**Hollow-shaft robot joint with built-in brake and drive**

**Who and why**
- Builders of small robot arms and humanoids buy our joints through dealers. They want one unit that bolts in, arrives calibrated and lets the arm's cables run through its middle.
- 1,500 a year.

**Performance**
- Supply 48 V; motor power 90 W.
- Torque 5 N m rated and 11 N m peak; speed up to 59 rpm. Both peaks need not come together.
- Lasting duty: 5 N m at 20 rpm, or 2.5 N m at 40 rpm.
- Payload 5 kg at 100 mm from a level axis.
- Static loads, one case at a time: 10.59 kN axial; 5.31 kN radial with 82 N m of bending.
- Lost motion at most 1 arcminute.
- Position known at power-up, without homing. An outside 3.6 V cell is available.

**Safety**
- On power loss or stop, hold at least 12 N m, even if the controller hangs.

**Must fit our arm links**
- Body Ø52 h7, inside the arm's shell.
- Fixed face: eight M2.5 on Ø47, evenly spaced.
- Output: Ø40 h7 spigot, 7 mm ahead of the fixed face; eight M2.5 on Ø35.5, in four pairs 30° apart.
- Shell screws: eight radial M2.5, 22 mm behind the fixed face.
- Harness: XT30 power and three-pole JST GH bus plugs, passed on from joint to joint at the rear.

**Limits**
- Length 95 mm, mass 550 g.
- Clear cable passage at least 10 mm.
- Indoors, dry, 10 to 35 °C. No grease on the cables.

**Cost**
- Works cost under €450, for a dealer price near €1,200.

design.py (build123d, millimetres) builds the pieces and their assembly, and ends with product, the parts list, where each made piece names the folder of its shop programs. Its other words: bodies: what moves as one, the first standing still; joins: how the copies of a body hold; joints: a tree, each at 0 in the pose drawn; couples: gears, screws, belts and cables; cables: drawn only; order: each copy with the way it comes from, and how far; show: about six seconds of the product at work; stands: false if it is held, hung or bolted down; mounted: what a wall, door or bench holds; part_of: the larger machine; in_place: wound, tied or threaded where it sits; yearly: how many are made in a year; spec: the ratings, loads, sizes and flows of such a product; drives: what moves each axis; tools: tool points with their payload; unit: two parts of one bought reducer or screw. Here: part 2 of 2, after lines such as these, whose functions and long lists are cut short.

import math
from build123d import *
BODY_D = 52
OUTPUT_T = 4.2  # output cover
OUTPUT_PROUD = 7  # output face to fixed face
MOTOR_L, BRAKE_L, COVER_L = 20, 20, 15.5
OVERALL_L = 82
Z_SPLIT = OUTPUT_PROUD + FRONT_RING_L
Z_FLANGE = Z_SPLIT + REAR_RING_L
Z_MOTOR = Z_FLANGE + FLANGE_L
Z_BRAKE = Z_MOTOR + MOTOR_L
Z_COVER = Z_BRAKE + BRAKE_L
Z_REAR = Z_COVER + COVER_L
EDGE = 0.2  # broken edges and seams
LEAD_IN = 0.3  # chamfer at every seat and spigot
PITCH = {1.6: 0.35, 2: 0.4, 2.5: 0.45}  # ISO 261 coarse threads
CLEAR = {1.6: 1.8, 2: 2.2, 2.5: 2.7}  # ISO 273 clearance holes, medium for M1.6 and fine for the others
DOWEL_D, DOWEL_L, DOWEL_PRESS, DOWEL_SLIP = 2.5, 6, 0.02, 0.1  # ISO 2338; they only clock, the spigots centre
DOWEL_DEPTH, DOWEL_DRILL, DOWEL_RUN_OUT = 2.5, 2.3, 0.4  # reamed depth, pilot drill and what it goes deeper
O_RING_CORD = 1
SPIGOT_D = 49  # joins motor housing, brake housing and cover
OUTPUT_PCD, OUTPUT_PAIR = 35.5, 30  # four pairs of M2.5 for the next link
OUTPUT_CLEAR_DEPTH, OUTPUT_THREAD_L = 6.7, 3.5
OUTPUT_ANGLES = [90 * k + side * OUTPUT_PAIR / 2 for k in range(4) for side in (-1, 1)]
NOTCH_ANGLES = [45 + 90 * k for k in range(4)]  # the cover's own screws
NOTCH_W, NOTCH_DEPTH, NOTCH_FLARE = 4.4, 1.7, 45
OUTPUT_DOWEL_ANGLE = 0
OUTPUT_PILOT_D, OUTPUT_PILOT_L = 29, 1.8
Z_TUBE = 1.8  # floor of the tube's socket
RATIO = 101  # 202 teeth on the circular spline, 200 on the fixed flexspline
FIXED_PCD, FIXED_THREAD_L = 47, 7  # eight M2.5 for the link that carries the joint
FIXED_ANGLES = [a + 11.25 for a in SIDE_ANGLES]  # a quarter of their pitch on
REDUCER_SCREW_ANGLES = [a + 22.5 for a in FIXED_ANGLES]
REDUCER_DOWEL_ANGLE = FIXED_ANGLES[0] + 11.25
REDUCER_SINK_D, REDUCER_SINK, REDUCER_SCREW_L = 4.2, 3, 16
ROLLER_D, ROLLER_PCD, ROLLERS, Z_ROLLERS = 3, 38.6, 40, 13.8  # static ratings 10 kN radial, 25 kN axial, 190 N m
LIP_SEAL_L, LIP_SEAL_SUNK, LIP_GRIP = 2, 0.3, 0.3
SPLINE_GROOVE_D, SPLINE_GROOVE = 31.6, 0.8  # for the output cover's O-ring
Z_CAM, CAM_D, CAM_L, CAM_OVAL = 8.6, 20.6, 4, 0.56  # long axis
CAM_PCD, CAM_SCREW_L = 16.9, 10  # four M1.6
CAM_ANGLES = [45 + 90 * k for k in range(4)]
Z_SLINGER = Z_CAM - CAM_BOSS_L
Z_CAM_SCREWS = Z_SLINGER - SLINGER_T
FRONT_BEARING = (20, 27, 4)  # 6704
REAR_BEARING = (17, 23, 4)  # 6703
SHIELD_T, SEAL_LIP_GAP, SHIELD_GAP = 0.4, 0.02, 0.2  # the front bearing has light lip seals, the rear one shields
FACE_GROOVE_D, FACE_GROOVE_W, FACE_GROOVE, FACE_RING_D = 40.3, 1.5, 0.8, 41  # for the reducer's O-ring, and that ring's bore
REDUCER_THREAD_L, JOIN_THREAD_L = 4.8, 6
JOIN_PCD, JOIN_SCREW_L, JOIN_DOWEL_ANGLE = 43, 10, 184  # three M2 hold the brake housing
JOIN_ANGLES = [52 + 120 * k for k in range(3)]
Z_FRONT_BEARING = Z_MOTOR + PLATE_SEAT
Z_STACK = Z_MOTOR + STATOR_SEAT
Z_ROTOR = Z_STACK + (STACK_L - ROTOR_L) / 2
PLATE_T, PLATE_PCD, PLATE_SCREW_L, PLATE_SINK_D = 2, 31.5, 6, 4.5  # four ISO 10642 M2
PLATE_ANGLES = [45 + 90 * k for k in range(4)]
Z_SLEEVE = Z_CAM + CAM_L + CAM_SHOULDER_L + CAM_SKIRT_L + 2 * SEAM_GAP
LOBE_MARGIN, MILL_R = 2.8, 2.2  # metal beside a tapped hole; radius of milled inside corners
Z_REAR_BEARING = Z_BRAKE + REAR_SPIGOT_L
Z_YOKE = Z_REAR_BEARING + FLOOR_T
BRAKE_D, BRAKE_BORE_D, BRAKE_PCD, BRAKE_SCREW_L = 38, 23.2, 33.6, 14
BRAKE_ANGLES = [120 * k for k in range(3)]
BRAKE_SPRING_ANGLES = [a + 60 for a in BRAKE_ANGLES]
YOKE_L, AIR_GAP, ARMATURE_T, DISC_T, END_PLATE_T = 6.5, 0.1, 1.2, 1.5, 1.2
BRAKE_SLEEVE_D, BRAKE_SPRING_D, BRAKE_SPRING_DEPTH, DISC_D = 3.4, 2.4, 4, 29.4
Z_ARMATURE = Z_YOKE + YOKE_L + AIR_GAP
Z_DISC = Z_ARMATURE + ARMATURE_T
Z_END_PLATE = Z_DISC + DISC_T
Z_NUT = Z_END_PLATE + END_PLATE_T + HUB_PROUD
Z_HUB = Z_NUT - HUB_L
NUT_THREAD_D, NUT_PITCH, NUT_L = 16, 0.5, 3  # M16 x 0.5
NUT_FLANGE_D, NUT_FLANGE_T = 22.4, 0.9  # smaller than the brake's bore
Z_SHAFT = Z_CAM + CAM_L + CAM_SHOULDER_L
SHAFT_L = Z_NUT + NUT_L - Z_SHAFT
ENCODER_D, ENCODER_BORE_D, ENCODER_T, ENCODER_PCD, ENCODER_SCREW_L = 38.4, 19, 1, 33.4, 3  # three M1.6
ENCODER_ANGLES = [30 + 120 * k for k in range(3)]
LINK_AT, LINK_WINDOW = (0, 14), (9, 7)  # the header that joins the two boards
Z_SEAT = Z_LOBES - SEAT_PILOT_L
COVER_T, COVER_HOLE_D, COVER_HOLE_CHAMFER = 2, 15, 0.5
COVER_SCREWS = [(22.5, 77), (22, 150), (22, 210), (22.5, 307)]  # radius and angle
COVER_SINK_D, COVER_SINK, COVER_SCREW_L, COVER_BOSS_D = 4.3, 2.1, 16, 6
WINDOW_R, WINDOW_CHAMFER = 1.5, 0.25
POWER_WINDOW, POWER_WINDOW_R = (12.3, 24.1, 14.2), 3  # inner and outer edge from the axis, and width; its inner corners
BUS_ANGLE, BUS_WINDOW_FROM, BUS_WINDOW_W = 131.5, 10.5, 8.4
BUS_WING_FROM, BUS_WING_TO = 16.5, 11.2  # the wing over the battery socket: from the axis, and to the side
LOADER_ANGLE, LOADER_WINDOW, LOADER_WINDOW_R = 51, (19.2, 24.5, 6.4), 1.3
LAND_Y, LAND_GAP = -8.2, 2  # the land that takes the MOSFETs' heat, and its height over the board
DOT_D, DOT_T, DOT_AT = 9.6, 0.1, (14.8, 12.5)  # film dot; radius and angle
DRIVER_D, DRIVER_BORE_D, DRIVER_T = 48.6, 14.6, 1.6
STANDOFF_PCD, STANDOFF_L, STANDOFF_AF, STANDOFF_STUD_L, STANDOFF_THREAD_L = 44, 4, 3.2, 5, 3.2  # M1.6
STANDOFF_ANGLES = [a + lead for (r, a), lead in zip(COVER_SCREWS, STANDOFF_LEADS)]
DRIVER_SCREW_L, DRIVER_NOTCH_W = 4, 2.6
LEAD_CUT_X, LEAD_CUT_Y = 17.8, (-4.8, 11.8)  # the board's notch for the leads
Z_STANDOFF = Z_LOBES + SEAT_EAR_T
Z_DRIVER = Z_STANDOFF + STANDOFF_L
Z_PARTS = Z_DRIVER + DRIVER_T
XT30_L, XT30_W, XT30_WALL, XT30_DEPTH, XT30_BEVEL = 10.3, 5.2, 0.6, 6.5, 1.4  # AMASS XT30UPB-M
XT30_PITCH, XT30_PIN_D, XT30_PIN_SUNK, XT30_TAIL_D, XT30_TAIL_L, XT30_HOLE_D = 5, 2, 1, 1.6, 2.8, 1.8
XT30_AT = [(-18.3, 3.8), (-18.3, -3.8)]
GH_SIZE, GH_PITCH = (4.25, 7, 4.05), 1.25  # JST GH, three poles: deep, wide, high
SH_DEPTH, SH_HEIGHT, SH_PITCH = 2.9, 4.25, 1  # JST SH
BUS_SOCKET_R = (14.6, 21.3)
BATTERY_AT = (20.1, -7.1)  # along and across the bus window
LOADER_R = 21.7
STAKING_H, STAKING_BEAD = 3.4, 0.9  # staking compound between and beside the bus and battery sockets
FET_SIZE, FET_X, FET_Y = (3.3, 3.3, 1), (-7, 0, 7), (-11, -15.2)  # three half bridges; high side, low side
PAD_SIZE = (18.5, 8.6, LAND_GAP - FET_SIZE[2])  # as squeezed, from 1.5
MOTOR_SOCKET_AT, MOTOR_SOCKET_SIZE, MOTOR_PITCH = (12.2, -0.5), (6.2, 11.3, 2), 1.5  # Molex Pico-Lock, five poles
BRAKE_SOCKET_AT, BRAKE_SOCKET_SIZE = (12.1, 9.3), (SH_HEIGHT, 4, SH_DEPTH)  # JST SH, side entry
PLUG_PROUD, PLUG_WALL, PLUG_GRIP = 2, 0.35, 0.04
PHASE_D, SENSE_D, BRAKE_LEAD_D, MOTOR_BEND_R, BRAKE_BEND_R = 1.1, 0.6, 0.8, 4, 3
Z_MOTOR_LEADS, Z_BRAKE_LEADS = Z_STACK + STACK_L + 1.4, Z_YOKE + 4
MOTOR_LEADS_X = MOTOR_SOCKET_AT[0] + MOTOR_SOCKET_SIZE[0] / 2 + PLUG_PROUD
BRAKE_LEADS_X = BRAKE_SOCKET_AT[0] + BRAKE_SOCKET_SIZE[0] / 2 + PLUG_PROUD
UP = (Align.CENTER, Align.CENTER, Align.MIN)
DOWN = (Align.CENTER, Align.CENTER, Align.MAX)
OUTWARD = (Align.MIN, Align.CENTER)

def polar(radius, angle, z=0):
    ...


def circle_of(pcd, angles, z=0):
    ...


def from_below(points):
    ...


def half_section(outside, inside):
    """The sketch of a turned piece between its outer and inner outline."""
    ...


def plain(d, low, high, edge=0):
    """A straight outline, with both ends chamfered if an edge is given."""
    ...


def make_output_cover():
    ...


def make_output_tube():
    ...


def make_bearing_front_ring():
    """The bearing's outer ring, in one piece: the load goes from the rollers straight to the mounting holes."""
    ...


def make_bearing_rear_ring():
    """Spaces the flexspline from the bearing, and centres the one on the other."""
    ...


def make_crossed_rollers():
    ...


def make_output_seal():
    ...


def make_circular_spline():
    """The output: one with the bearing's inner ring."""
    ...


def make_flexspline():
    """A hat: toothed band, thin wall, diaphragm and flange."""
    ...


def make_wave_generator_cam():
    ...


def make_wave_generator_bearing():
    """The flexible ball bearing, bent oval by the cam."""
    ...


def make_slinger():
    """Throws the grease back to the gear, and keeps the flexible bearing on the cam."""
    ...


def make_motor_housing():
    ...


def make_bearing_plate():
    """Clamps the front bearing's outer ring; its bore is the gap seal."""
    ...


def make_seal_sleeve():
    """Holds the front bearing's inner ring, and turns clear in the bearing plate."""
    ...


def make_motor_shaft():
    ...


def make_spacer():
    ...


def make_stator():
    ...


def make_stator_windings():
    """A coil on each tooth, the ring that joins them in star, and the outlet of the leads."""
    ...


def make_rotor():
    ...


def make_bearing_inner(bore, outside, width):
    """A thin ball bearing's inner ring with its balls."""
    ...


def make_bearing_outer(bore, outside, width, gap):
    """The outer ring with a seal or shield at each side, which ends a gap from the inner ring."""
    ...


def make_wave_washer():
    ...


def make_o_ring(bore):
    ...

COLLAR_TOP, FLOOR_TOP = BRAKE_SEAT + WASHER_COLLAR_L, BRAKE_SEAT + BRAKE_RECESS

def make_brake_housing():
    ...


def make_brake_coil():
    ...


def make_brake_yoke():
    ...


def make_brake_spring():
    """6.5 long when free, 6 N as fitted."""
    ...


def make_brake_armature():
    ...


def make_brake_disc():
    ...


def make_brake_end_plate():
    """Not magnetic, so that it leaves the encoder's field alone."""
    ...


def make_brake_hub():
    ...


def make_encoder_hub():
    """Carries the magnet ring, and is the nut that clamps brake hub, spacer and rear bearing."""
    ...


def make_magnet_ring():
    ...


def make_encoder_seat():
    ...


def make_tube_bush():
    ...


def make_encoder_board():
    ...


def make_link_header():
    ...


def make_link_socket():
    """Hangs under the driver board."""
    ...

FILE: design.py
# ======== Driver ========
def driver_outline():
    with BuildSketch() as outline:
        Circle(DRIVER_D / 2)
        Circle(DRIVER_BORE_D / 2, mode=Mode.SUBTRACT)
        with Locations(*[Location(polar(r + DRIVER_NOTCH_W / 2, a), a) for r, a in COVER_SCREWS]):
            SlotCenterToCenter(DRIVER_NOTCH_W, DRIVER_NOTCH_W, mode=Mode.SUBTRACT)
        with Locations((LEAD_CUT_X, LEAD_CUT_Y[0])):
            RectangleRounded(DRIVER_D / 2, LEAD_CUT_Y[1] - LEAD_CUT_Y[0], 1, align=(Align.MIN, Align.MIN), mode=Mode.SUBTRACT)
    return outline.sketch


XT30_PINS = [(x + side * XT30_PITCH / 2, y) for x, y in XT30_AT for side in (-1, 1)]
XT30_H = OVERALL_L - Z_PARTS


def make_driver_board():
    with BuildPart() as board:
        extrude(driver_outline(), DRIVER_T)
        with Locations(*circle_of(STANDOFF_PCD, STANDOFF_ANGLES)):
            Hole(CLEAR[1.6] / 2)
        with Locations(*XT30_PINS):
            Hole(XT30_HOLE_D / 2)
    return board.part


def make_power_plug():
    """The bevelled end, toward the axis, keys it and marks minus."""
    with BuildPart() as plug:
        for wall, low, mode in ((0, 0, Mode.ADD), (XT30_WALL, XT30_H - XT30_DEPTH, Mode.SUBTRACT)):
            with BuildSketch(Plane.XY.offset(low)) as outline:
                Rectangle(XT30_L - 2 * wall, XT30_W - 2 * wall)
                chamfer(outline.vertices().group_by(Axis.X)[-1], XT30_BEVEL - wall / 2)
                fillet(outline.vertices(), XT30_WALL + 0.2 - wall)
            extrude(amount=XT30_H - low, mode=mode)
        with GridLocations(XT30_PITCH, 0, 2, 1):
            Hole(XT30_PIN_D / 2)
    return plug.part


def make_power_pin():
    top = XT30_H - XT30_PIN_SUNK
    with BuildPart() as pin:
        Cylinder(XT30_PIN_D / 2, top, align=UP)
        fillet(pin.edges().group_by(Axis.Z)[-1], 0.7)
        Cylinder(XT30_TAIL_D / 2, XT30_TAIL_L, align=DOWN)
        with Locations(Pos(Z=top), Location((0, 0, top), 90)):
            Box(2 * XT30_PIN_D, 0.25, 4, align=DOWN, mode=Mode.SUBTRACT)  # split in four
    return pin.part


def contact_blades(poles, pitch, x, height):
    with BuildPart() as blades:
        with Locations((x, 0, 0)):
            with GridLocations(0, pitch, 1, poles):
                Box(0.6, 0.2, height - 0.8, align=UP)
                Box(2, 0.2, 0.2, align=(Align.MAX, Align.CENTER, Align.MIN))  # solder tail
    return blades.part


def make_bus_contacts():
    return contact_blades(3, GH_PITCH, -0.8, GH_SIZE[2])


def make_bus_socket():
    """Its latch side is +x."""
    depth, width, height = GH_SIZE
    with BuildPart() as socket:
        Box(depth, width, height, align=UP)
        with BuildSketch(Plane.XY.offset(height)):
            with Locations((-0.65, 0)):
                Rectangle(2.1, width - 1.5)
            with Locations((0.25, 0)):
                with GridLocations(0, GH_PITCH, 1, 4):
                    Rectangle(0.8, 0.4, mode=Mode.SUBTRACT)  # guide ribs
            with Locations((1.25, 0)):
                Rectangle(1, width / 2)  # latch slot
                with GridLocations(0, width - 1.8, 1, 2):
                    Rectangle(0.7, 0.7)
        extrude(amount=0.8 - height, mode=Mode.SUBTRACT)
        add(make_bus_contacts(), mode=Mode.SUBTRACT)
    return socket.part


def make_small_contacts(poles):
    return contact_blades(poles, SH_PITCH, -0.3, SH_HEIGHT)


def make_small_socket(poles):
    width = (poles + 2) * SH_PITCH
    with BuildPart() as socket:
        Box(SH_DEPTH, width, SH_HEIGHT, align=UP)
        with Locations((0, 0, SH_HEIGHT)):
            Box(SH_DEPTH - 0.9, width - 1, SH_HEIGHT - 1, align=DOWN, mode=Mode.SUBTRACT)
        add(make_small_contacts(poles), mode=Mode.SUBTRACT)
    return socket.part


def make_socket_staking():
    """Fills the gaps between the bus sockets and runs round the battery socket; +x runs along the bus window."""
    depth, width, _ = GH_SIZE
    (x, y), battery_w = BATTERY_AT, 4 * SH_PITCH
    side, near, far, end = -width / 2 - STAKING_BEAD, x - SH_DEPTH / 2 - STAKING_BEAD, x + STAKING_BEAD, y - battery_w / 2 - STAKING_BEAD
    with BuildPart() as staking:
        with BuildSketch(Plane.XY.offset(0.2)) as outline:
            Polygon((BUS_SOCKET_R[0], width / 2), (BUS_SOCKET_R[0] - depth / 3, side), (BUS_SOCKET_R[0] + depth / 2, side), (near, y), (near, end),
                    (far, end), (far, width / 2), align=None)
            fillet(outline.vertices(), STAKING_BEAD)
            with Locations(*[(r, 0) for r in BUS_SOCKET_R]):
                Rectangle(depth, width, mode=Mode.SUBTRACT)
            with Locations(BATTERY_AT):
                Rectangle(SH_DEPTH, battery_w, mode=Mode.SUBTRACT)
        extrude(amount=STAKING_H)
    return staking.part


def make_side_socket(depth, width, height):
    """A socket that opens toward +x."""
    with BuildPart() as socket:
        Box(depth, width, height, align=UP)
        with Locations((depth / 2, 0, height / 2)):
            Box(0.7 * depth, 0.8 * width, height - 2 * PLUG_WALL, align=(Align.MAX, Align.CENTER, Align.CENTER), mode=Mode.SUBTRACT)
    return socket.part


def make_lead_plug(depth, width, height):
    with BuildPart() as plug:
        with Locations((depth / 2, 0, height / 2)):
            Box(0.7 * depth, 0.8 * width + PLUG_GRIP, height - 2 * PLUG_WALL + PLUG_GRIP, align=(Align.MAX, Align.CENTER, Align.CENTER))
            Box(PLUG_PROUD, 0.8 * width + PLUG_WALL, height - PLUG_WALL, align=(Align.MIN, Align.CENTER, Align.CENTER))
    return plug.part


def make_block(length, width, height):
    with BuildPart() as block:
        Box(length, width, height, align=UP)
    return block.part


def make_standoff():
    with BuildPart() as standoff:
        with BuildSketch():
            RegularPolygon(STANDOFF_AF / 2, 6, major_radius=False)
        extrude(amount=STANDOFF_L)
        Cylinder(1.6 / 2, STANDOFF_STUD_L, align=DOWN)
        with Locations((0, 0, STANDOFF_L)):
            Cylinder(1.6 / 2, STANDOFF_THREAD_L, align=DOWN, mode=Mode.SUBTRACT)
    return standoff.part


# ======== Rear cover ========
LAND_HEIGHT = Z_PARTS + LAND_GAP - Z_COVER
REAR_COVER_OUTSIDE = plain(BODY_D, 0, COVER_L, EDGE)
REAR_COVER_INSIDE = [(SPIGOT_D, 0, LEAD_IN), (SPIGOT_D, LAND_HEIGHT), (COVER_HOLE_D, LAND_HEIGHT), (COVER_HOLE_D, COVER_L, COVER_HOLE_CHAMFER)]


def cover_pocket(z=0):
    """The room over the board's tall parts, between the heat land and two screw bosses."""
    with BuildSketch(Plane.XY.offset(z)) as pocket:
        Circle(SPIGOT_D / 2)
        with Locations((0, LAND_Y)):
            Rectangle(BODY_D, BODY_D, align=(Align.CENTER, Align.MAX), mode=Mode.SUBTRACT)
        with Locations(*[polar(r, a) for r, a in COVER_SCREWS if polar(r, a)[1] > 0]):
            Circle(COVER_BOSS_D / 2, mode=Mode.SUBTRACT)
        fillet([v for v in pocket.vertices() if math.hypot(v.X, v.Y) > SPIGOT_D / 2 - 0.01 and abs(v.Y) > EDGE], MILL_R)
    return pocket.sketch


def cover_windows(z=0):
    with BuildSketch() as power:
        inner, outer, width = POWER_WINDOW
        with Locations((inner, 0)):
            Rectangle(outer - inner, width, align=OUTWARD)
        corners = power.vertices().group_by(Axis.X)
        fillet(corners[0], POWER_WINDOW_R)
        fillet(power.vertices().group_by(Axis.X)[-1], WINDOW_R)
    with BuildSketch() as bus:
        with Locations((BUS_WINDOW_FROM, 0)):
            Rectangle(BODY_D, BUS_WINDOW_W, align=OUTWARD)
        with Locations((BUS_WING_FROM, 0)):
            Rectangle(BODY_D, BUS_WING_TO, align=(Align.MIN, Align.MAX))
        Circle(SPIGOT_D / 2, mode=Mode.INTERSECT)
        fillet([v for v in bus.vertices() if abs(v.Y) > EDGE], WINDOW_R)
    with BuildSketch() as loader:
        inner, outer, width = LOADER_WINDOW
        with Locations((inner, 0)):
            RectangleRounded(outer - inner, width, LOADER_WINDOW_R, align=OUTWARD)
    return [Location((0, 0, z), angle) * window.sketch for window, angle in ((power, 180), (bus, BUS_ANGLE), (loader, LOADER_ANGLE))]


WINDOW_DEPTH = COVER_L - LAND_HEIGHT + EDGE


def make_rear_cover():
    with BuildPart() as cover:
        revolve(half_section(REAR_COVER_OUTSIDE, REAR_COVER_INSIDE), Axis.Z)
        extrude(cover_pocket(LAND_HEIGHT), COVER_L - COVER_T - LAND_HEIGHT, mode=Mode.SUBTRACT)
        for window in cover_windows(COVER_L):
            extrude(window, -WINDOW_DEPTH, mode=Mode.SUBTRACT)
        with Locations(*[polar(r, a, COVER_L) for r, a in COVER_SCREWS]):
            CounterBoreHole(CLEAR[2] / 2, COVER_SINK_D / 2, COVER_SINK, WINDOW_DEPTH)
        mouths = cover.faces().sort_by(Axis.Z)[-1].inner_wires()
        chamfer([e for w in mouths if w.center(CenterOf.MASS).length > COVER_L + 1 for e in w.edges()], WINDOW_CHAMFER)
    return cover.part


def make_inspection_dot():
    with BuildPart() as dot:
        Cylinder(DOT_D / 2, DOT_T, align=UP)
    return dot.part


# ======== Standard parts ========
def screw_shank(d, length):
    return [(0.76 * d, -length), (d, 0.12 * d - length)]


def make_cap_screw(d, length):
    """ISO 4762."""
    head_d, key = {1.6: 3, 2: 3.8}[d], 1.5
    with BuildPart() as screw:
        revolve(half_section([*screw_shank(d, length), (d, 0), (head_d, 0), (head_d, d, d / 12)], plain(0, -length, d)), Axis.Z)
        with BuildSketch(Plane.XY.offset(d)):
            RegularPolygon(key / 2, 6, major_radius=False)
        extrude(amount=-0.55 * d, mode=Mode.SUBTRACT)
    return screw.part


def make_pan_screw(d, length):
    """ISO 7045, with cross recess."""
    head_d, head_h = 2 * d, {1.6: 1.3, 2: 1.6}[d]
    with BuildPart() as screw:
        revolve(half_section([*screw_shank(d, length), (d, 0), *plain(head_d, 0, head_h)], plain(0, -length, head_h)), Axis.Z)
        fillet(screw.edges().group_by(Axis.Z)[-1], 0.55 * head_h)
        for side in (Plane.XZ, Plane.YZ):
            with BuildSketch(side):
                Polygon((-0.55 * d, head_h), (-0.15 * d, 0.25 * head_h), (0.15 * d, 0.25 * head_h), (0.55 * d, head_h), align=None)
            extrude(amount=0.13 * d, both=True, mode=Mode.SUBTRACT)
    return screw.part


def make_countersunk_screw(d, length):
    """ISO 10642."""
    with BuildPart() as screw:
        revolve(half_section([*screw_shank(d, length), (d, -0.62 * d), (2.24 * d, 0)], plain(0, -length, 0)), Axis.Z)
        with BuildSketch():
            RegularPolygon(1.3 / 2, 6, major_radius=False)
        extrude(amount=-0.44 * d, mode=Mode.SUBTRACT)
    return screw.part


def make_dowel():
    with BuildPart() as dowel:
        revolve(half_section(plain(DOWEL_D, 0, DOWEL_L, EDGE), plain(0, 0, DOWEL_L)), Axis.Z)
    return dowel.part


OUTPUT_SCREW_L = 6
BUS_FRAME = Location((0, 0, Z_PARTS), BUS_ANGLE)
LOADER_PLACE = Location(polar(LOADER_R, LOADER_ANGLE, Z_PARTS), LOADER_ANGLE)

if __name__ == "__main__":
    reducer_screw, cam_screw = make_cap_screw(2, REDUCER_SCREW_L), make_cap_screw(1.6, CAM_SCREW_L)
    join_screw, brake_screw = make_cap_screw(2, JOIN_SCREW_L), make_cap_screw(2, BRAKE_SCREW_L)
    output_screw, cover_screw = make_pan_screw(2, OUTPUT_SCREW_L), make_pan_screw(2, COVER_SCREW_L)
    encoder_screw, driver_screw = make_pan_screw(1.6, ENCODER_SCREW_L), make_cap_screw(1.6, DRIVER_SCREW_L)
    plate_screw, dowel, standoff, brake_spring = make_countersunk_screw(2, PLATE_SCREW_L), make_dowel(), make_standoff(), make_brake_spring()
    power_plug, power_pin, bus_socket, bus_contacts, mosfet = make_power_plug(), make_power_pin(), make_bus_socket(), make_bus_contacts(), make_block(*FET_SIZE)
    assembly = Compound(children=[
        Pos(Z=Z_MOTOR) * make_motor_housing(),  # Motor housing-1
        Pos(Z=Z_BRAKE) * make_brake_housing(),  # Brake housing-1
        Pos(Z=Z_COVER) * make_rear_cover(),  # Rear cover-1
        Pos(Z=0) * make_output_cover(),  # Output cover-1
        Pos(Z=Z_TUBE) * make_output_tube(),  # Output tube-1
        Pos(Z=OUTPUT_PROUD) * make_bearing_front_ring(),  # Bearing front ring-1
        Pos(Z=Z_SPLIT) * make_bearing_rear_ring(),  # Bearing rear ring-1
        Pos(Z=Z_ROLLERS) * make_crossed_rollers(),  # Crossed rollers-1
        Pos(Z=OUTPUT_PROUD + LIP_SEAL_SUNK) * make_output_seal(),  # Output seal-1
        Pos(Z=OUTPUT_T) * make_circular_spline(),  # Circular spline-1
        Pos(Z=Z_FLANGE) * make_flexspline(),  # Flexspline-1
        Pos(Z=Z_CAM) * make_wave_generator_cam(),  # Wave generator cam-1
        Pos(Z=Z_CAM) * make_wave_generator_bearing(),  # Wave generator bearing-1
        Pos(Z=Z_SLINGER) * make_slinger(),  # Slinger-1
        Pos(Z=OUTPUT_T + SPLINE_GROOVE / 2) * make_o_ring(OUTPUT_PILOT_D),  # Output O-ring-1
        Pos(Z=Z_MOTOR + FACE_GROOVE / 2) * make_o_ring(FACE_RING_D),  # Housing O-ring-1
        Pos(Z=Z_SLEEVE) * make_seal_sleeve(),  # Seal sleeve-1
        Pos(Z=Z_FRONT_BEARING) * make_bearing_plate(),  # Bearing plate-1
        Pos(Z=Z_FRONT_BEARING) * make_bearing_inner(*FRONT_BEARING),  # Front bearing inner-1
        Pos(Z=Z_FRONT_BEARING) * make_bearing_outer(*FRONT_BEARING, SEAL_LIP_GAP),  # Front bearing outer-1
        Pos(Z=Z_SHAFT) * make_motor_shaft(),  # Motor shaft-1
        Pos(Z=Z_STACK) * make_stator(),  # Stator-1
        Pos(Z=Z_STACK) * make_stator_windings(),  # Stator windings-1
        Pos(Z=Z_ROTOR) * make_rotor(),  # Rotor-1
        Pos(Z=Z_REAR_BEARING) * make_bearing_inner(*REAR_BEARING),  # Rear bearing inner-1
        Pos(Z=Z_REAR_BEARING) * make_bearing_outer(*REAR_BEARING, SHIELD_GAP),  # Rear bearing outer-1
        Pos(Z=Z_YOKE) * make_wave_washer(),  # Wave washer-1
        Pos(Z=Z_YOKE) * make_spacer(),  # Spacer-1
        Pos(Z=Z_YOKE) * make_brake_yoke(),  # Brake yoke-1
        Pos(Z=Z_YOKE) * make_brake_coil(),  # Brake coil-1
        *[Pos(p) * brake_spring for p in circle_of(BRAKE_PCD, BRAKE_SPRING_ANGLES, Z_YOKE + YOKE_L - BRAKE_SPRING_DEPTH)],  # Brake spring
        Pos(Z=Z_ARMATURE) * make_brake_armature(),  # Brake armature-1
        Pos(Z=Z_DISC) * make_brake_disc(),  # Brake disc-1
        Pos(Z=Z_END_PLATE) * make_brake_end_plate(),  # Brake end plate-1
        Pos(Z=Z_HUB) * make_brake_hub(),  # Brake hub-1
        Pos(Z=Z_NUT) * make_encoder_hub(),  # Encoder hub-1
        Pos(Z=Z_NUT + NUT_FLANGE_T) * make_magnet_ring(),  # Encoder magnet ring-1
        Pos(Z=Z_SEAT) * make_encoder_seat(),  # Encoder seat-1
        Pos(Z=Z_STANDOFF) * make_tube_bush(),  # Tube bush-1
        Pos(Z=Z_SEAT - ENCODER_T) * make_encoder_board(),  # Encoder board-1
        Pos(*LINK_AT, Z_SEAT) * make_link_header(),  # Link header-1
        Pos(*LINK_AT, Z_DRIVER) * make_link_socket(),  # Link socket-1
        Pos(Z=Z_DRIVER) * make_driver_board(),  # Driver board-1
        *[Pos(x, y, Z_PARTS) * mosfet for x in FET_X for y in FET_Y],  # MOSFET
        Pos(FET_X[1], sum(FET_Y) / 2, Z_PARTS + FET_SIZE[2]) * make_block(*PAD_SIZE),  # Thermal pad-1
        *[Pos(x, y, Z_PARTS) * power_plug for x, y in XT30_AT],  # Power plug
        *[Pos(x, y, Z_PARTS) * power_pin for x, y in XT30_PINS],  # Power pin
        *[BUS_FRAME * Pos(r, 0) * bus_socket for r in BUS_SOCKET_R],  # Bus socket
        *[BUS_FRAME * Pos(r, 0) * bus_contacts for r in BUS_SOCKET_R],  # Bus contacts
        BUS_FRAME * Pos(*BATTERY_AT) * make_small_socket(2),  # Battery socket-1
        BUS_FRAME * Pos(*BATTERY_AT) * make_small_contacts(2),  # Battery contacts-1
        BUS_FRAME * make_socket_staking(),  # Socket staking-1
        LOADER_PLACE * make_small_socket(3),  # Loader socket-1
        LOADER_PLACE * make_small_contacts(3),  # Loader contacts-1
        Pos(*MOTOR_SOCKET_AT, Z_PARTS) * make_side_socket(*MOTOR_SOCKET_SIZE),  # Motor socket-1
        Pos(*MOTOR_SOCKET_AT, Z_PARTS) * make_lead_plug(*MOTOR_SOCKET_SIZE),  # Motor plug-1
        Pos(*BRAKE_SOCKET_AT, Z_PARTS) * make_side_socket(*BRAKE_SOCKET_SIZE),  # Brake socket-1
        Pos(*BRAKE_SOCKET_AT, Z_PARTS) * make_lead_plug(*BRAKE_SOCKET_SIZE),  # Brake plug-1
        Pos(polar(*DOT_AT, Z_REAR)) * make_inspection_dot(),  # Inspection dot-1
        Pos(polar(FIXED_PCD / 2, REDUCER_DOWEL_ANGLE, Z_MOTOR + DOWEL_DEPTH - DOWEL_L)) * dowel,  # Dowel-1
        Pos(polar(JOIN_PCD / 2, JOIN_DOWEL_ANGLE, Z_REAR_BEARING - DOWEL_DEPTH)) * dowel,  # Dowel-2
        Pos(polar(OUTPUT_PCD / 2, OUTPUT_DOWEL_ANGLE, OUTPUT_T - DOWEL_DEPTH)) * dowel,  # Dowel-3
        *[p * reducer_screw for p in from_below(circle_of(FIXED_PCD, REDUCER_SCREW_ANGLES, OUTPUT_PROUD + REDUCER_SINK))],  # Reducer screw
        *[p * output_screw for p in from_below(circle_of(OUTPUT_PCD, NOTCH_ANGLES, NOTCH_DEPTH))],  # Output screw
        *[p * cam_screw for p in from_below(circle_of(CAM_PCD, CAM_ANGLES, Z_CAM_SCREWS))],  # Cam screw
        *[p * plate_screw for p in from_below(circle_of(PLATE_PCD, PLATE_ANGLES, Z_FRONT_BEARING - PLATE_T))],  # Plate screw
        *[Pos(p) * join_screw for p in circle_of(JOIN_PCD, JOIN_ANGLES, Z_BRAKE + FLOOR_TOP)],  # Housing screw
        *[Pos(p) * brake_screw for p in circle_of(BRAKE_PCD, BRAKE_ANGLES, Z_END_PLATE + END_PLATE_T)],  # Brake screw
        *[p * encoder_screw for p in from_below(circle_of(ENCODER_PCD, ENCODER_ANGLES, Z_SEAT - ENCODER_T))],  # Encoder screw
        *[Location(polar(STANDOFF_PCD / 2, a, Z_STANDOFF), a) * standoff for a in STANDOFF_ANGLES],  # Standoff
        *[Pos(p) * driver_screw for p in circle_of(STANDOFF_PCD, STANDOFF_ANGLES, Z_PARTS)],  # Driver screw
        *[Pos(polar(r, a, Z_REAR - COVER_SINK)) * cover_screw for r, a in COVER_SCREWS],  # Cover screw
    ])


def copies(name, count):
    return [f"{name}-{k + 1}" for k in range(count)]


def threads(size, pcd, angles, low, high):
    return [{"male": False, "d": size, "pitch": PITCH[size], "from": polar(pcd / 2, a, low), "to": polar(pcd / 2, a, high)} for a in angles]


def bought(name, material, finish, grams, **more):
    return {"bought": name, "material": material, "finish": finish, "grams": grams, **more}


def made(folder, material, finish, **more):
    return {"folder": folder, "material": material, "finish": finish, **more}


def lead(d, colour, x, y, low, high, radius):
    """Leaves its coil outward, rises beside the brake and turns in to its plug."""
    points = [((x, y, low), (1, 0, 0)), ((x + radius, y, low + radius), (0, 0, 1)), ((x + radius, y, high - radius), (0, 0, 1)), ((x, y, high), (-1, 0, 0))]
    return {"d": d, "finish": f"{colour} plastic", "through": [["housing", at, way] for at, way in points]}


def from_front(*names, travel=30):
    return {"put": list(names), "from": [0, 0, -1], "travel": travel}


def from_rear(*names, travel=30):
    return {"put": list(names), "from": [0, 0, 1], "travel": travel}


REDUCER = "strain wave reducer, short hat unit 11, 101 to 1, 5 N m, with crossed roller output bearing 82 N m"
MOTOR = "frameless torque motor 38 x 12.3, bore 18, 0.1 N m, 0.05 N m/A, 48 V, with thermistor"
BRAKE = "spring-applied brake 0.15 N m, 24 V 4 W, 38 x 10.5, stainless end plate, hub bore 17 with flats"
# Both bearings have C4 clearance, since the press fit and the warm aluminium shaft widen their inner rings.
FRONT_BALLS = "thin section ball bearing 6704-2RS C4, 20 x 27 x 4, with low-friction lip seals"
REAR_BALLS = "thin section ball bearing 6703-2Z C4, 17 x 23 x 4, with shields"
XT30, GH3 = "power connector XT30UPB-M, 15 A", "connector JST GH BM03B, 3 poles"
SH2, SH3 = "connector JST SH BM02B, 2 poles", "connector JST SH BM03B, 3 poles"
SATIN, CREAM = "satin aluminium", "#e9dcb8 plastic"
AXIS = {"at": [0, 0, 0], "axis": [0, 0, 1]}
SOLDERED = ["Link socket-1", *copies("MOSFET", 6), *copies("Power pin", 4), *copies("Bus contacts", 2), "Battery contacts-1", "Loader contacts-1",
            "Motor socket-1", "Brake socket-1"]

product = {
    "name": "Hollow-shaft robot joint actuator 52 x 82, with brake",
    "yearly": 1500,
    "part_of": "robot arm",
    "stands": False,
    "mounted": ["Bearing front ring-1"],
    "pieces": {
        "Motor housing": made("motor_housing", "aluminium 6061-T6", SATIN),
        "Brake housing": made("brake_housing", "aluminium 6061-T6", SATIN),
        "Rear cover": made("rear_cover", "aluminium 6061-T6", SATIN),
        "Output cover": made("output_cover", "aluminium 7075-T6", SATIN),
        "Output tube": made("output_tube", "aluminium 6063-T6", SATIN),
        "Motor shaft": made("motor_shaft", "aluminium 7075-T6", "aluminium", threads=[
            {"male": True, "d": NUT_THREAD_D, "pitch": NUT_PITCH, "from": [0, 0, SHAFT_L - NUT_L], "to": [0, 0, SHAFT_L]}]),
        "Bearing plate": made("bearing_plate", "aluminium 7075-T6", "aluminium"),
        "Slinger": made("slinger", "aluminium 7075-T6", "aluminium"),
        "Seal sleeve": made("seal_sleeve", "stainless steel 303", "stainless steel"),
        "Spacer": made("spacer", "stainless steel 303", "stainless steel"),
        "Encoder hub": made("encoder_hub", "stainless steel 303", "stainless steel", threads=[
            {"male": False, "d": NUT_THREAD_D, "pitch": NUT_PITCH, "from": [0, 0, 0], "to": [0, 0, NUT_L]}]),
        "Encoder seat": made("encoder_seat", "aluminium 6061-T6", "aluminium"),
        "Tube bush": made("tube_bush", "acetal (POM)", "black plastic"),
        "Encoder board": made("encoder_board", "FR4", "black plastic"),
        "Driver board": made("driver_board", "FR4", "black plastic"),
        "Bearing front ring": bought(REDUCER, "bearing steel", "blackened steel", 48.5, threads=threads(2.5, FIXED_PCD, FIXED_ANGLES, 0, FIXED_THREAD_L)),
        "Bearing rear ring": bought(REDUCER, "bearing steel", "blackened steel", 25),
        "Crossed rollers": bought(REDUCER, "bearing steel", "bright steel", 6.3),
        "Output seal": bought(REDUCER, "rubber NBR", "black rubber", 0.3),
        "Circular spline": bought(REDUCER, "alloy steel", "grey steel", 47, threads=[
            *threads(2.5, OUTPUT_PCD, OUTPUT_ANGLES, OUTPUT_CLEAR_DEPTH - OUTPUT_T, OUTPUT_CLEAR_DEPTH + OUTPUT_THREAD_L - OUTPUT_T),
            *threads(2, OUTPUT_PCD, NOTCH_ANGLES, 0, REDUCER_THREAD_L)]),
        "Flexspline": bought(REDUCER, "alloy steel", "bright steel", 15),
        "Wave generator cam": bought(REDUCER, "alloy steel", "bright steel", 9),
        "Wave generator bearing": bought(REDUCER, "bearing steel", "bright steel", 4),
        "Stator": bought(MOTOR, "laminated silicon steel", "steel", 19),
        "Stator windings": bought(MOTOR, "copper, potted", "copper", 23),
        "Rotor": bought(MOTOR, "steel ring with neodymium magnets", "nickel", 10),
        "Brake yoke": bought(BRAKE, "mild steel S235", "zinc steel", 28),
        "Brake coil": bought(BRAKE, "copper, potted", "copper", 6),
        "Brake spring": bought(BRAKE, "spring steel", "bright steel", 0.05),
        "Brake armature": bought(BRAKE, "mild steel S235", "grey steel", 6),
        "Brake disc": bought(BRAKE, "friction lining", "dark brown plastic", 1),
        "Brake end plate": bought(BRAKE, "stainless steel 304", "stainless steel", 6.5),
        "Brake hub": bought(BRAKE, "stainless steel", "stainless steel", 4),
        "Front bearing inner": bought(FRONT_BALLS, "bearing steel", "bright steel", 2.7),
        "Front bearing outer": bought(FRONT_BALLS, "bearing steel", "bright steel", 2.6),
        "Rear bearing inner": bought(REAR_BALLS, "bearing steel", "bright steel", 1.9),
        "Rear bearing outer": bought(REAR_BALLS, "bearing steel", "bright steel", 1.9),
        "Wave washer": bought("wave spring washer for bearing 6703, 22.8 x 20 x 0.4, free height 1.6, 43 N at 1", "spring steel", "bright steel", 0.3, flexible=True),
        "Encoder magnet ring": bought("encoder ring magnet 28 x 21 x 2.5, N35SH, 1.2 T, magnetised across", "sintered neodymium", "nickel", 5),
        "Output O-ring": {"bought": f"ORING {OUTPUT_PILOT_D}x{O_RING_CORD}", "material": "rubber NBR"},
        "Housing O-ring": {"bought": f"ORING {FACE_RING_D}x{O_RING_CORD}", "material": "rubber NBR"},

        "Link header": bought("pin header 2 x 4, 1.27 mm, surface mount", "LCP and brass", "black plastic", 0.1),
        "Link socket": bought("pin socket 2 x 4, 1.27 mm, 3.4 high, surface mount", "LCP and bronze", "black plastic", 0.12),
        "MOSFET": bought("MOSFET CSD19537Q3, 100 V, 13 mOhm", "epoxy and copper", "black plastic", 0.03),
        "Thermal pad": bought("soft thermal pad 18.5 x 8.6 x 1.5, 3 W/mK, self-adhesive", "silicone", "light blue silicone", 0.4),
        "Power plug": bought(XT30, "PA6", "#f2a900 plastic", 0.4),
        "Power pin": bought(XT30, "brass", "gold", 0.28),
        "Bus socket": bought(GH3, "PA9T", CREAM, 0.12),
        "Bus contacts": bought(GH3, "phosphor bronze", "tin", 0.012),
        "Battery socket": bought(SH2, "PA9T", CREAM, 0.05),
        "Battery contacts": bought(SH2, "phosphor bronze", "tin", 0.008),
        "Loader socket": bought(SH3, "PA9T", CREAM, 0.06),
        "Loader contacts": bought(SH3, "phosphor bronze", "tin", 0.012),
        "Socket staking": bought("white epoxy resin, for staking", "epoxy resin", "#ece8dc plastic", 0.1),
        "Motor socket": bought("connector Molex Pico-Lock 504050, 5 poles, 3.5 A", "LCP and bronze", "black plastic", 0.2),
        "Motor plug": bought("plug Molex Pico-Lock 504051, 5 poles, 3.5 A, keyed", "PA and bronze", "black plastic", 0.15),
        "Brake socket": bought("connector JST SH SM02B, 2 poles, 1 A", "PA9T and bronze", CREAM, 0.05),
        "Brake plug": bought("plug JST SHR-02V, 2 poles, 1 A, keyed", "PBT and bronze", "white plastic", 0.04),
        "Inspection dot": bought("self-adhesive film dot 9.6, plain", "PET", "#0a8f3c plastic", 0.01),
        "Standoff": bought("male-female hexagon standoff M1.6 x 4 + 5, 3.2 across flats, brass", "brass", "brass", 0.3, threads=[
            {"male": True, "d": 1.6, "pitch": PITCH[1.6], "from": [0, 0, 0], "to": [0, 0, -STANDOFF_STUD_L]},
            *threads(1.6, 0, [0], STANDOFF_L, STANDOFF_L - STANDOFF_THREAD_L)]),
        "Dowel": {"bought": f"ISO2338 {DOWEL_D}x{DOWEL_L}"},
        "Reducer screw": {"bought": f"ISO4762 M2x{REDUCER_SCREW_L}"},
        "Output screw": {"bought": f"ISO7045 M2x{OUTPUT_SCREW_L}"},
        "Cam screw": {"bought": f"ISO4762 M1.6x{CAM_SCREW_L}"},
        "Plate screw": {"bought": f"ISO10642 M2x{PLATE_SCREW_L}"},
        "Housing screw": {"bought": f"ISO4762 M2x{JOIN_SCREW_L}"},
        "Brake screw": {"bought": f"ISO4762 M2x{BRAKE_SCREW_L}", "finish": "stainless steel"},
        "Encoder screw": {"bought": f"ISO7045 M1.6x{ENCODER_SCREW_L}", "finish": "stainless steel"},
        "Driver screw": {"bought": f"ISO4762 M1.6x{DRIVER_SCREW_L}"},
        "Cover screw": {"bought": f"ISO7045 M2x{COVER_SCREW_L}", "finish": "stainless steel"},
    },
    "bodies": {
        "housing": ["Motor housing-1"],
        "output": ["Circular spline-1", "Crossed rollers-1", "Output cover-1", "Output tube-1", "Output O-ring-1", "Dowel-3", *copies("Output screw", 4)],
        "rotor": ["Motor shaft-1", "Rotor-1", "Wave generator cam-1", "Wave generator bearing-1", "Slinger-1", *copies("Cam screw", 4), "Seal sleeve-1",
                  "Front bearing inner-1", "Rear bearing inner-1", "Spacer-1", "Brake hub-1", "Brake disc-1", "Encoder hub-1", "Encoder magnet ring-1"],
    },
    # Every screw, the standoffs and the encoder hub go in with medium thread locker. The socket screws are of class 12.9,
    # but the brake's and the encoder's screws, beside the magnet ring, are of stainless A2.
    "joins": [
        ["Stator-1", "Motor housing-1", "glue"],
        ["Rotor-1", "Motor shaft-1", "glue"],
        ["Output tube-1", "Output cover-1", "glue"],  # cured in a fixture that holds the tube true
        ["Seal sleeve-1", "Motor shaft-1", "glue"],  # against the bearing's inner ring
        ["Bearing plate-1", "Motor housing-1", "glue"],  # flange sealant fills the gap under it; its screws hold it, drawn crosswise to 0.15 N m
        ["Encoder magnet ring-1", "Encoder hub-1", "glue"],  # silicone adhesive, cured in a fixture that centres the ring
        ["Front bearing inner-1", "Motor shaft-1", "press"],
        ["Rear bearing inner-1", "Motor shaft-1", "press"],
        ["Tube bush-1", "Encoder seat-1", "press"],
        ["Dowel-1", "Motor housing-1", "press"],
        ["Dowel-2", "Motor housing-1", "press"],
        ["Dowel-3", "Output cover-1", "press"],
        ["Link header-1", "Encoder board-1", "solder"],
        *[[part, "Driver board-1", "solder"] for part in SOLDERED],
        ["Motor plug-1", "Motor socket-1", "press"],  # it latches
        ["Brake plug-1", "Brake socket-1", "press"],  # it has a friction lock
        *[["Socket staking-1", socket, "glue"] for socket in (*copies("Bus socket", 2), "Battery socket-1")],
        ["Thermal pad-1", "Rear cover-1", "glue"],
        ["Inspection dot-1", "Rear cover-1", "glue"],
    ],
    "joints": [
        {"name": "output", "type": "hinge", "on": "housing", "moves": "output", **AXIS},
        {"name": "rotor", "type": "hinge", "on": "housing", "moves": "rotor", **AXIS},
    ],
    "couples": [{"follows": "rotor", "drive": "output", "ratio": RATIO, "between": ["Wave generator bearing-1", "Circular spline-1"], "unit": True}],
    # (0.05 N m/A x current - 0.004 N m of drag in the bearings) x 101 x 70 % gives 5 N m at 1.5 A and 11 N m at 3.2 A.
    # 5,960 rpm / 101 = 59 rpm. The brake holds 0.15 x 101 = 15 N m, three times the rated torque.
    # Lasting duty is 5 N m at 20 rpm, or 2.5 N m at 40 rpm: about 10 W of loss, which warms the bare case by 45 K.
    # Peak speed and peak torque are for short moves; the thermistors in the winding and on the bridge limit them.
    # By their readings the controller stops the joint on its brake when the case reaches 60 degrees.
    "drives": [{"joint": "output", "by": ["Stator-1", "Rotor-1"], "rated": 5, "peak": 11, "speed": 354, "brake": True}],
    "tools": [{"on": "Output cover-1", "at": [0, 0, 0], "payload_kg": 5}],
    # VBUS, 24 to 48 V, 3 A: from the host through either XT30 plug (15 A; the other passes it on, or takes the capacitor)
    # and a 5 A fuse to the bridge and the 3.3 V converter. All on it bears 100 V; the surge diode clamps under 83 V.
    # Braking energy goes back through the plugs to the host's battery or clamp. If nothing takes it, the controller's comparator
    # breaks the PWM at 55 V, before the surge diode conducts, and the brake stops the load.
    # +3V3, 0.15 A: from the converter, for controller, CAN and encoder.
    # RUN, 24 to 48 V, 0.2 A: from the host's stop button through the third pole of either bus socket (1 A), for the brake and +12V.
    # +12V, 10 mA: from RUN through a second converter, for the gate drivers. CAN and RUN return by the minus of the XT30 plugs.
    # BAT, 3.6 V, 50 uA: from an outside cell through the battery socket, a 1k resistor, the link header and a blocking diode, for the encoder's turn counter.
    # Motor: three half bridges of CSD19537Q3 with a shunt each; three AWG 24 leads to the Pico-Lock plug (3.5 A against 3.2 A at the peak).
    # Winding thermistor: two AWG 32 leads in the same plug, to a converter input of the controller.
    # Brake, 24 V, 0.17 A to lift and half of that to hold (1 W): a low-side MOSFET pulses it from RUN, with a freewheel diode; two AWG 28 leads to the SH plug.
    # Encoder: its board plugs into the driver board by the 2 x 4 link header (supply, SPI, battery, turn count).
    # Stop: the stop button opens RUN, which a turning motor cannot feed. The gates lose their supply and the brake closes, whatever the controller does.
    "cables": [
        *[lead(d, colour, MOTOR_LEADS_X, MOTOR_SOCKET_AT[1] + (k - 2) * MOTOR_PITCH, Z_MOTOR_LEADS, Z_PARTS + MOTOR_SOCKET_SIZE[2] / 2, MOTOR_BEND_R)
          for k, (d, colour) in enumerate([(PHASE_D, "red"), (PHASE_D, "yellow"), (PHASE_D, "black"), (SENSE_D, "white"), (SENSE_D, "white")])],
        *[lead(BRAKE_LEAD_D, colour, BRAKE_LEADS_X, BRAKE_SOCKET_AT[1] + (k - 0.5) * SH_PITCH, Z_BRAKE_LEADS, Z_PARTS + BRAKE_SOCKET_SIZE[2] / 2, BRAKE_BEND_R)
          for k, colour in enumerate(["red", "blue"])],
    ],
    "order": [
        {"put": ["Motor housing-1"]},
        from_front("Front bearing inner-1", "Front bearing outer-1"),
        from_front("Bearing plate-1"),
        from_front(*copies("Plate screw", 4)),
        from_rear("Stator-1", "Stator windings-1"),
        {"group": "rotor", "steps": [{"put": ["Motor shaft-1"]}, from_rear("Rotor-1", travel=40)]},
        from_rear("@rotor", travel=40),
        from_front("Seal sleeve-1"),
        from_rear("Dowel-2"),
        from_rear("Brake housing-1"),
        from_rear(*copies("Housing screw", 3)),
        from_rear("Rear bearing inner-1", "Rear bearing outer-1"),
        from_front("Housing O-ring-1", "Dowel-1"),
        from_front("Flexspline-1", "Bearing rear ring-1", "Bearing front ring-1", "Crossed rollers-1", "Output seal-1", "Circular spline-1"),
        from_front(*copies("Reducer screw", 8)),
        from_front("Wave generator cam-1", "Wave generator bearing-1"),  # turned in through the flexspline's open mouth, while the shaft is still free
        from_front("Slinger-1"),
        from_front(*copies("Cam screw", 4)),  # the shaft is held by its flats
        from_rear("Spacer-1", "Wave washer-1"),  # the washer drops into the bearing's seat, which centres it
        from_rear("Brake yoke-1", "Brake coil-1", *copies("Brake spring", 3), "Brake armature-1", "Brake disc-1", "Brake end plate-1"),
        from_rear(*copies("Brake screw", 3)),
        from_rear("Brake hub-1"),  # in view, with the shaft turned to meet its flats
        {"group": "encoder ring", "steps": [{"put": ["Encoder hub-1"]}, from_rear("Encoder magnet ring-1")]},
        from_rear("@encoder ring"),  # the shaft is held by a key over the cam screws' heads
        {"group": "encoder print", "steps": [{"put": ["Encoder board-1"]}, from_rear("Link header-1")]},
        {"group": "encoder", "steps": [{"put": ["Encoder seat-1"]}, from_rear("Tube bush-1"), from_front("@encoder print"), from_front(*copies("Encoder screw", 3))]},
        from_rear("@encoder"),
        from_rear(*copies("Standoff", 4)),
        {"group": "output", "steps": [{"put": ["Output cover-1"]}, from_rear("Dowel-3"), from_rear("Output tube-1"), from_rear("Output O-ring-1", travel=80)]},
        from_front("@output", travel=80),
        from_front(*copies("Output screw", 4)),
        {"group": "driver", "steps": [
            {"put": ["Driver board-1"]},
            from_front("Link socket-1"),
            from_rear(*copies("MOSFET", 6), "Motor socket-1", "Brake socket-1"),
            from_rear(*copies("Bus socket", 2), *copies("Bus contacts", 2)),
            from_rear("Battery socket-1", "Battery contacts-1"),
            from_rear("Loader socket-1", "Loader contacts-1"),
            from_rear(*copies("Power plug", 2), *copies("Power pin", 4)),
            {"put": ["Socket staking-1"], "in_place": "poured"}]},
        from_rear("@driver"),
        from_rear(*copies("Driver screw", 4)),
        {"put": ["Motor plug-1", "Brake plug-1"], "from": [1, 0, 0], "travel": 20},
        {"group": "cover", "steps": [{"put": ["Rear cover-1"]}, from_front("Thermal pad-1")]},
        from_rear("@cover"),
        from_rear(*copies("Cover screw", 4)),
        from_rear("Inspection dot-1"),
    ],
    "show": [
        {"move": {"output": 180}, "seconds": 1.5},
        {"move": {"output": -90}, "seconds": 2},
        {"move": {"output": 360}, "seconds": 2.5},
    ],
    "spec": {
        "size": [BODY_D, BODY_D, OVERALL_L],
        "grams": 460,
        "volts": 48,
        "watts": 90,
        "mates": [["Bearing front ring-1", f"PCD {FIXED_PCD}"], ["Output cover-1", f"PCD {OUTPUT_PCD}"]],
        "loads": [{"joint": "output", "newton_metres": 11},
                  {"on": "Output cover-1", "newtons": 10590, "way": [0, 0, 1], "at": [0, 0, 0]},
                  {"on": "Output cover-1", "newtons": 5310, "way": [1, 0, 0], "at": [0, 0, Z_ROLLERS - 15.5]}],  # 82 N m about the rollers
    },
}
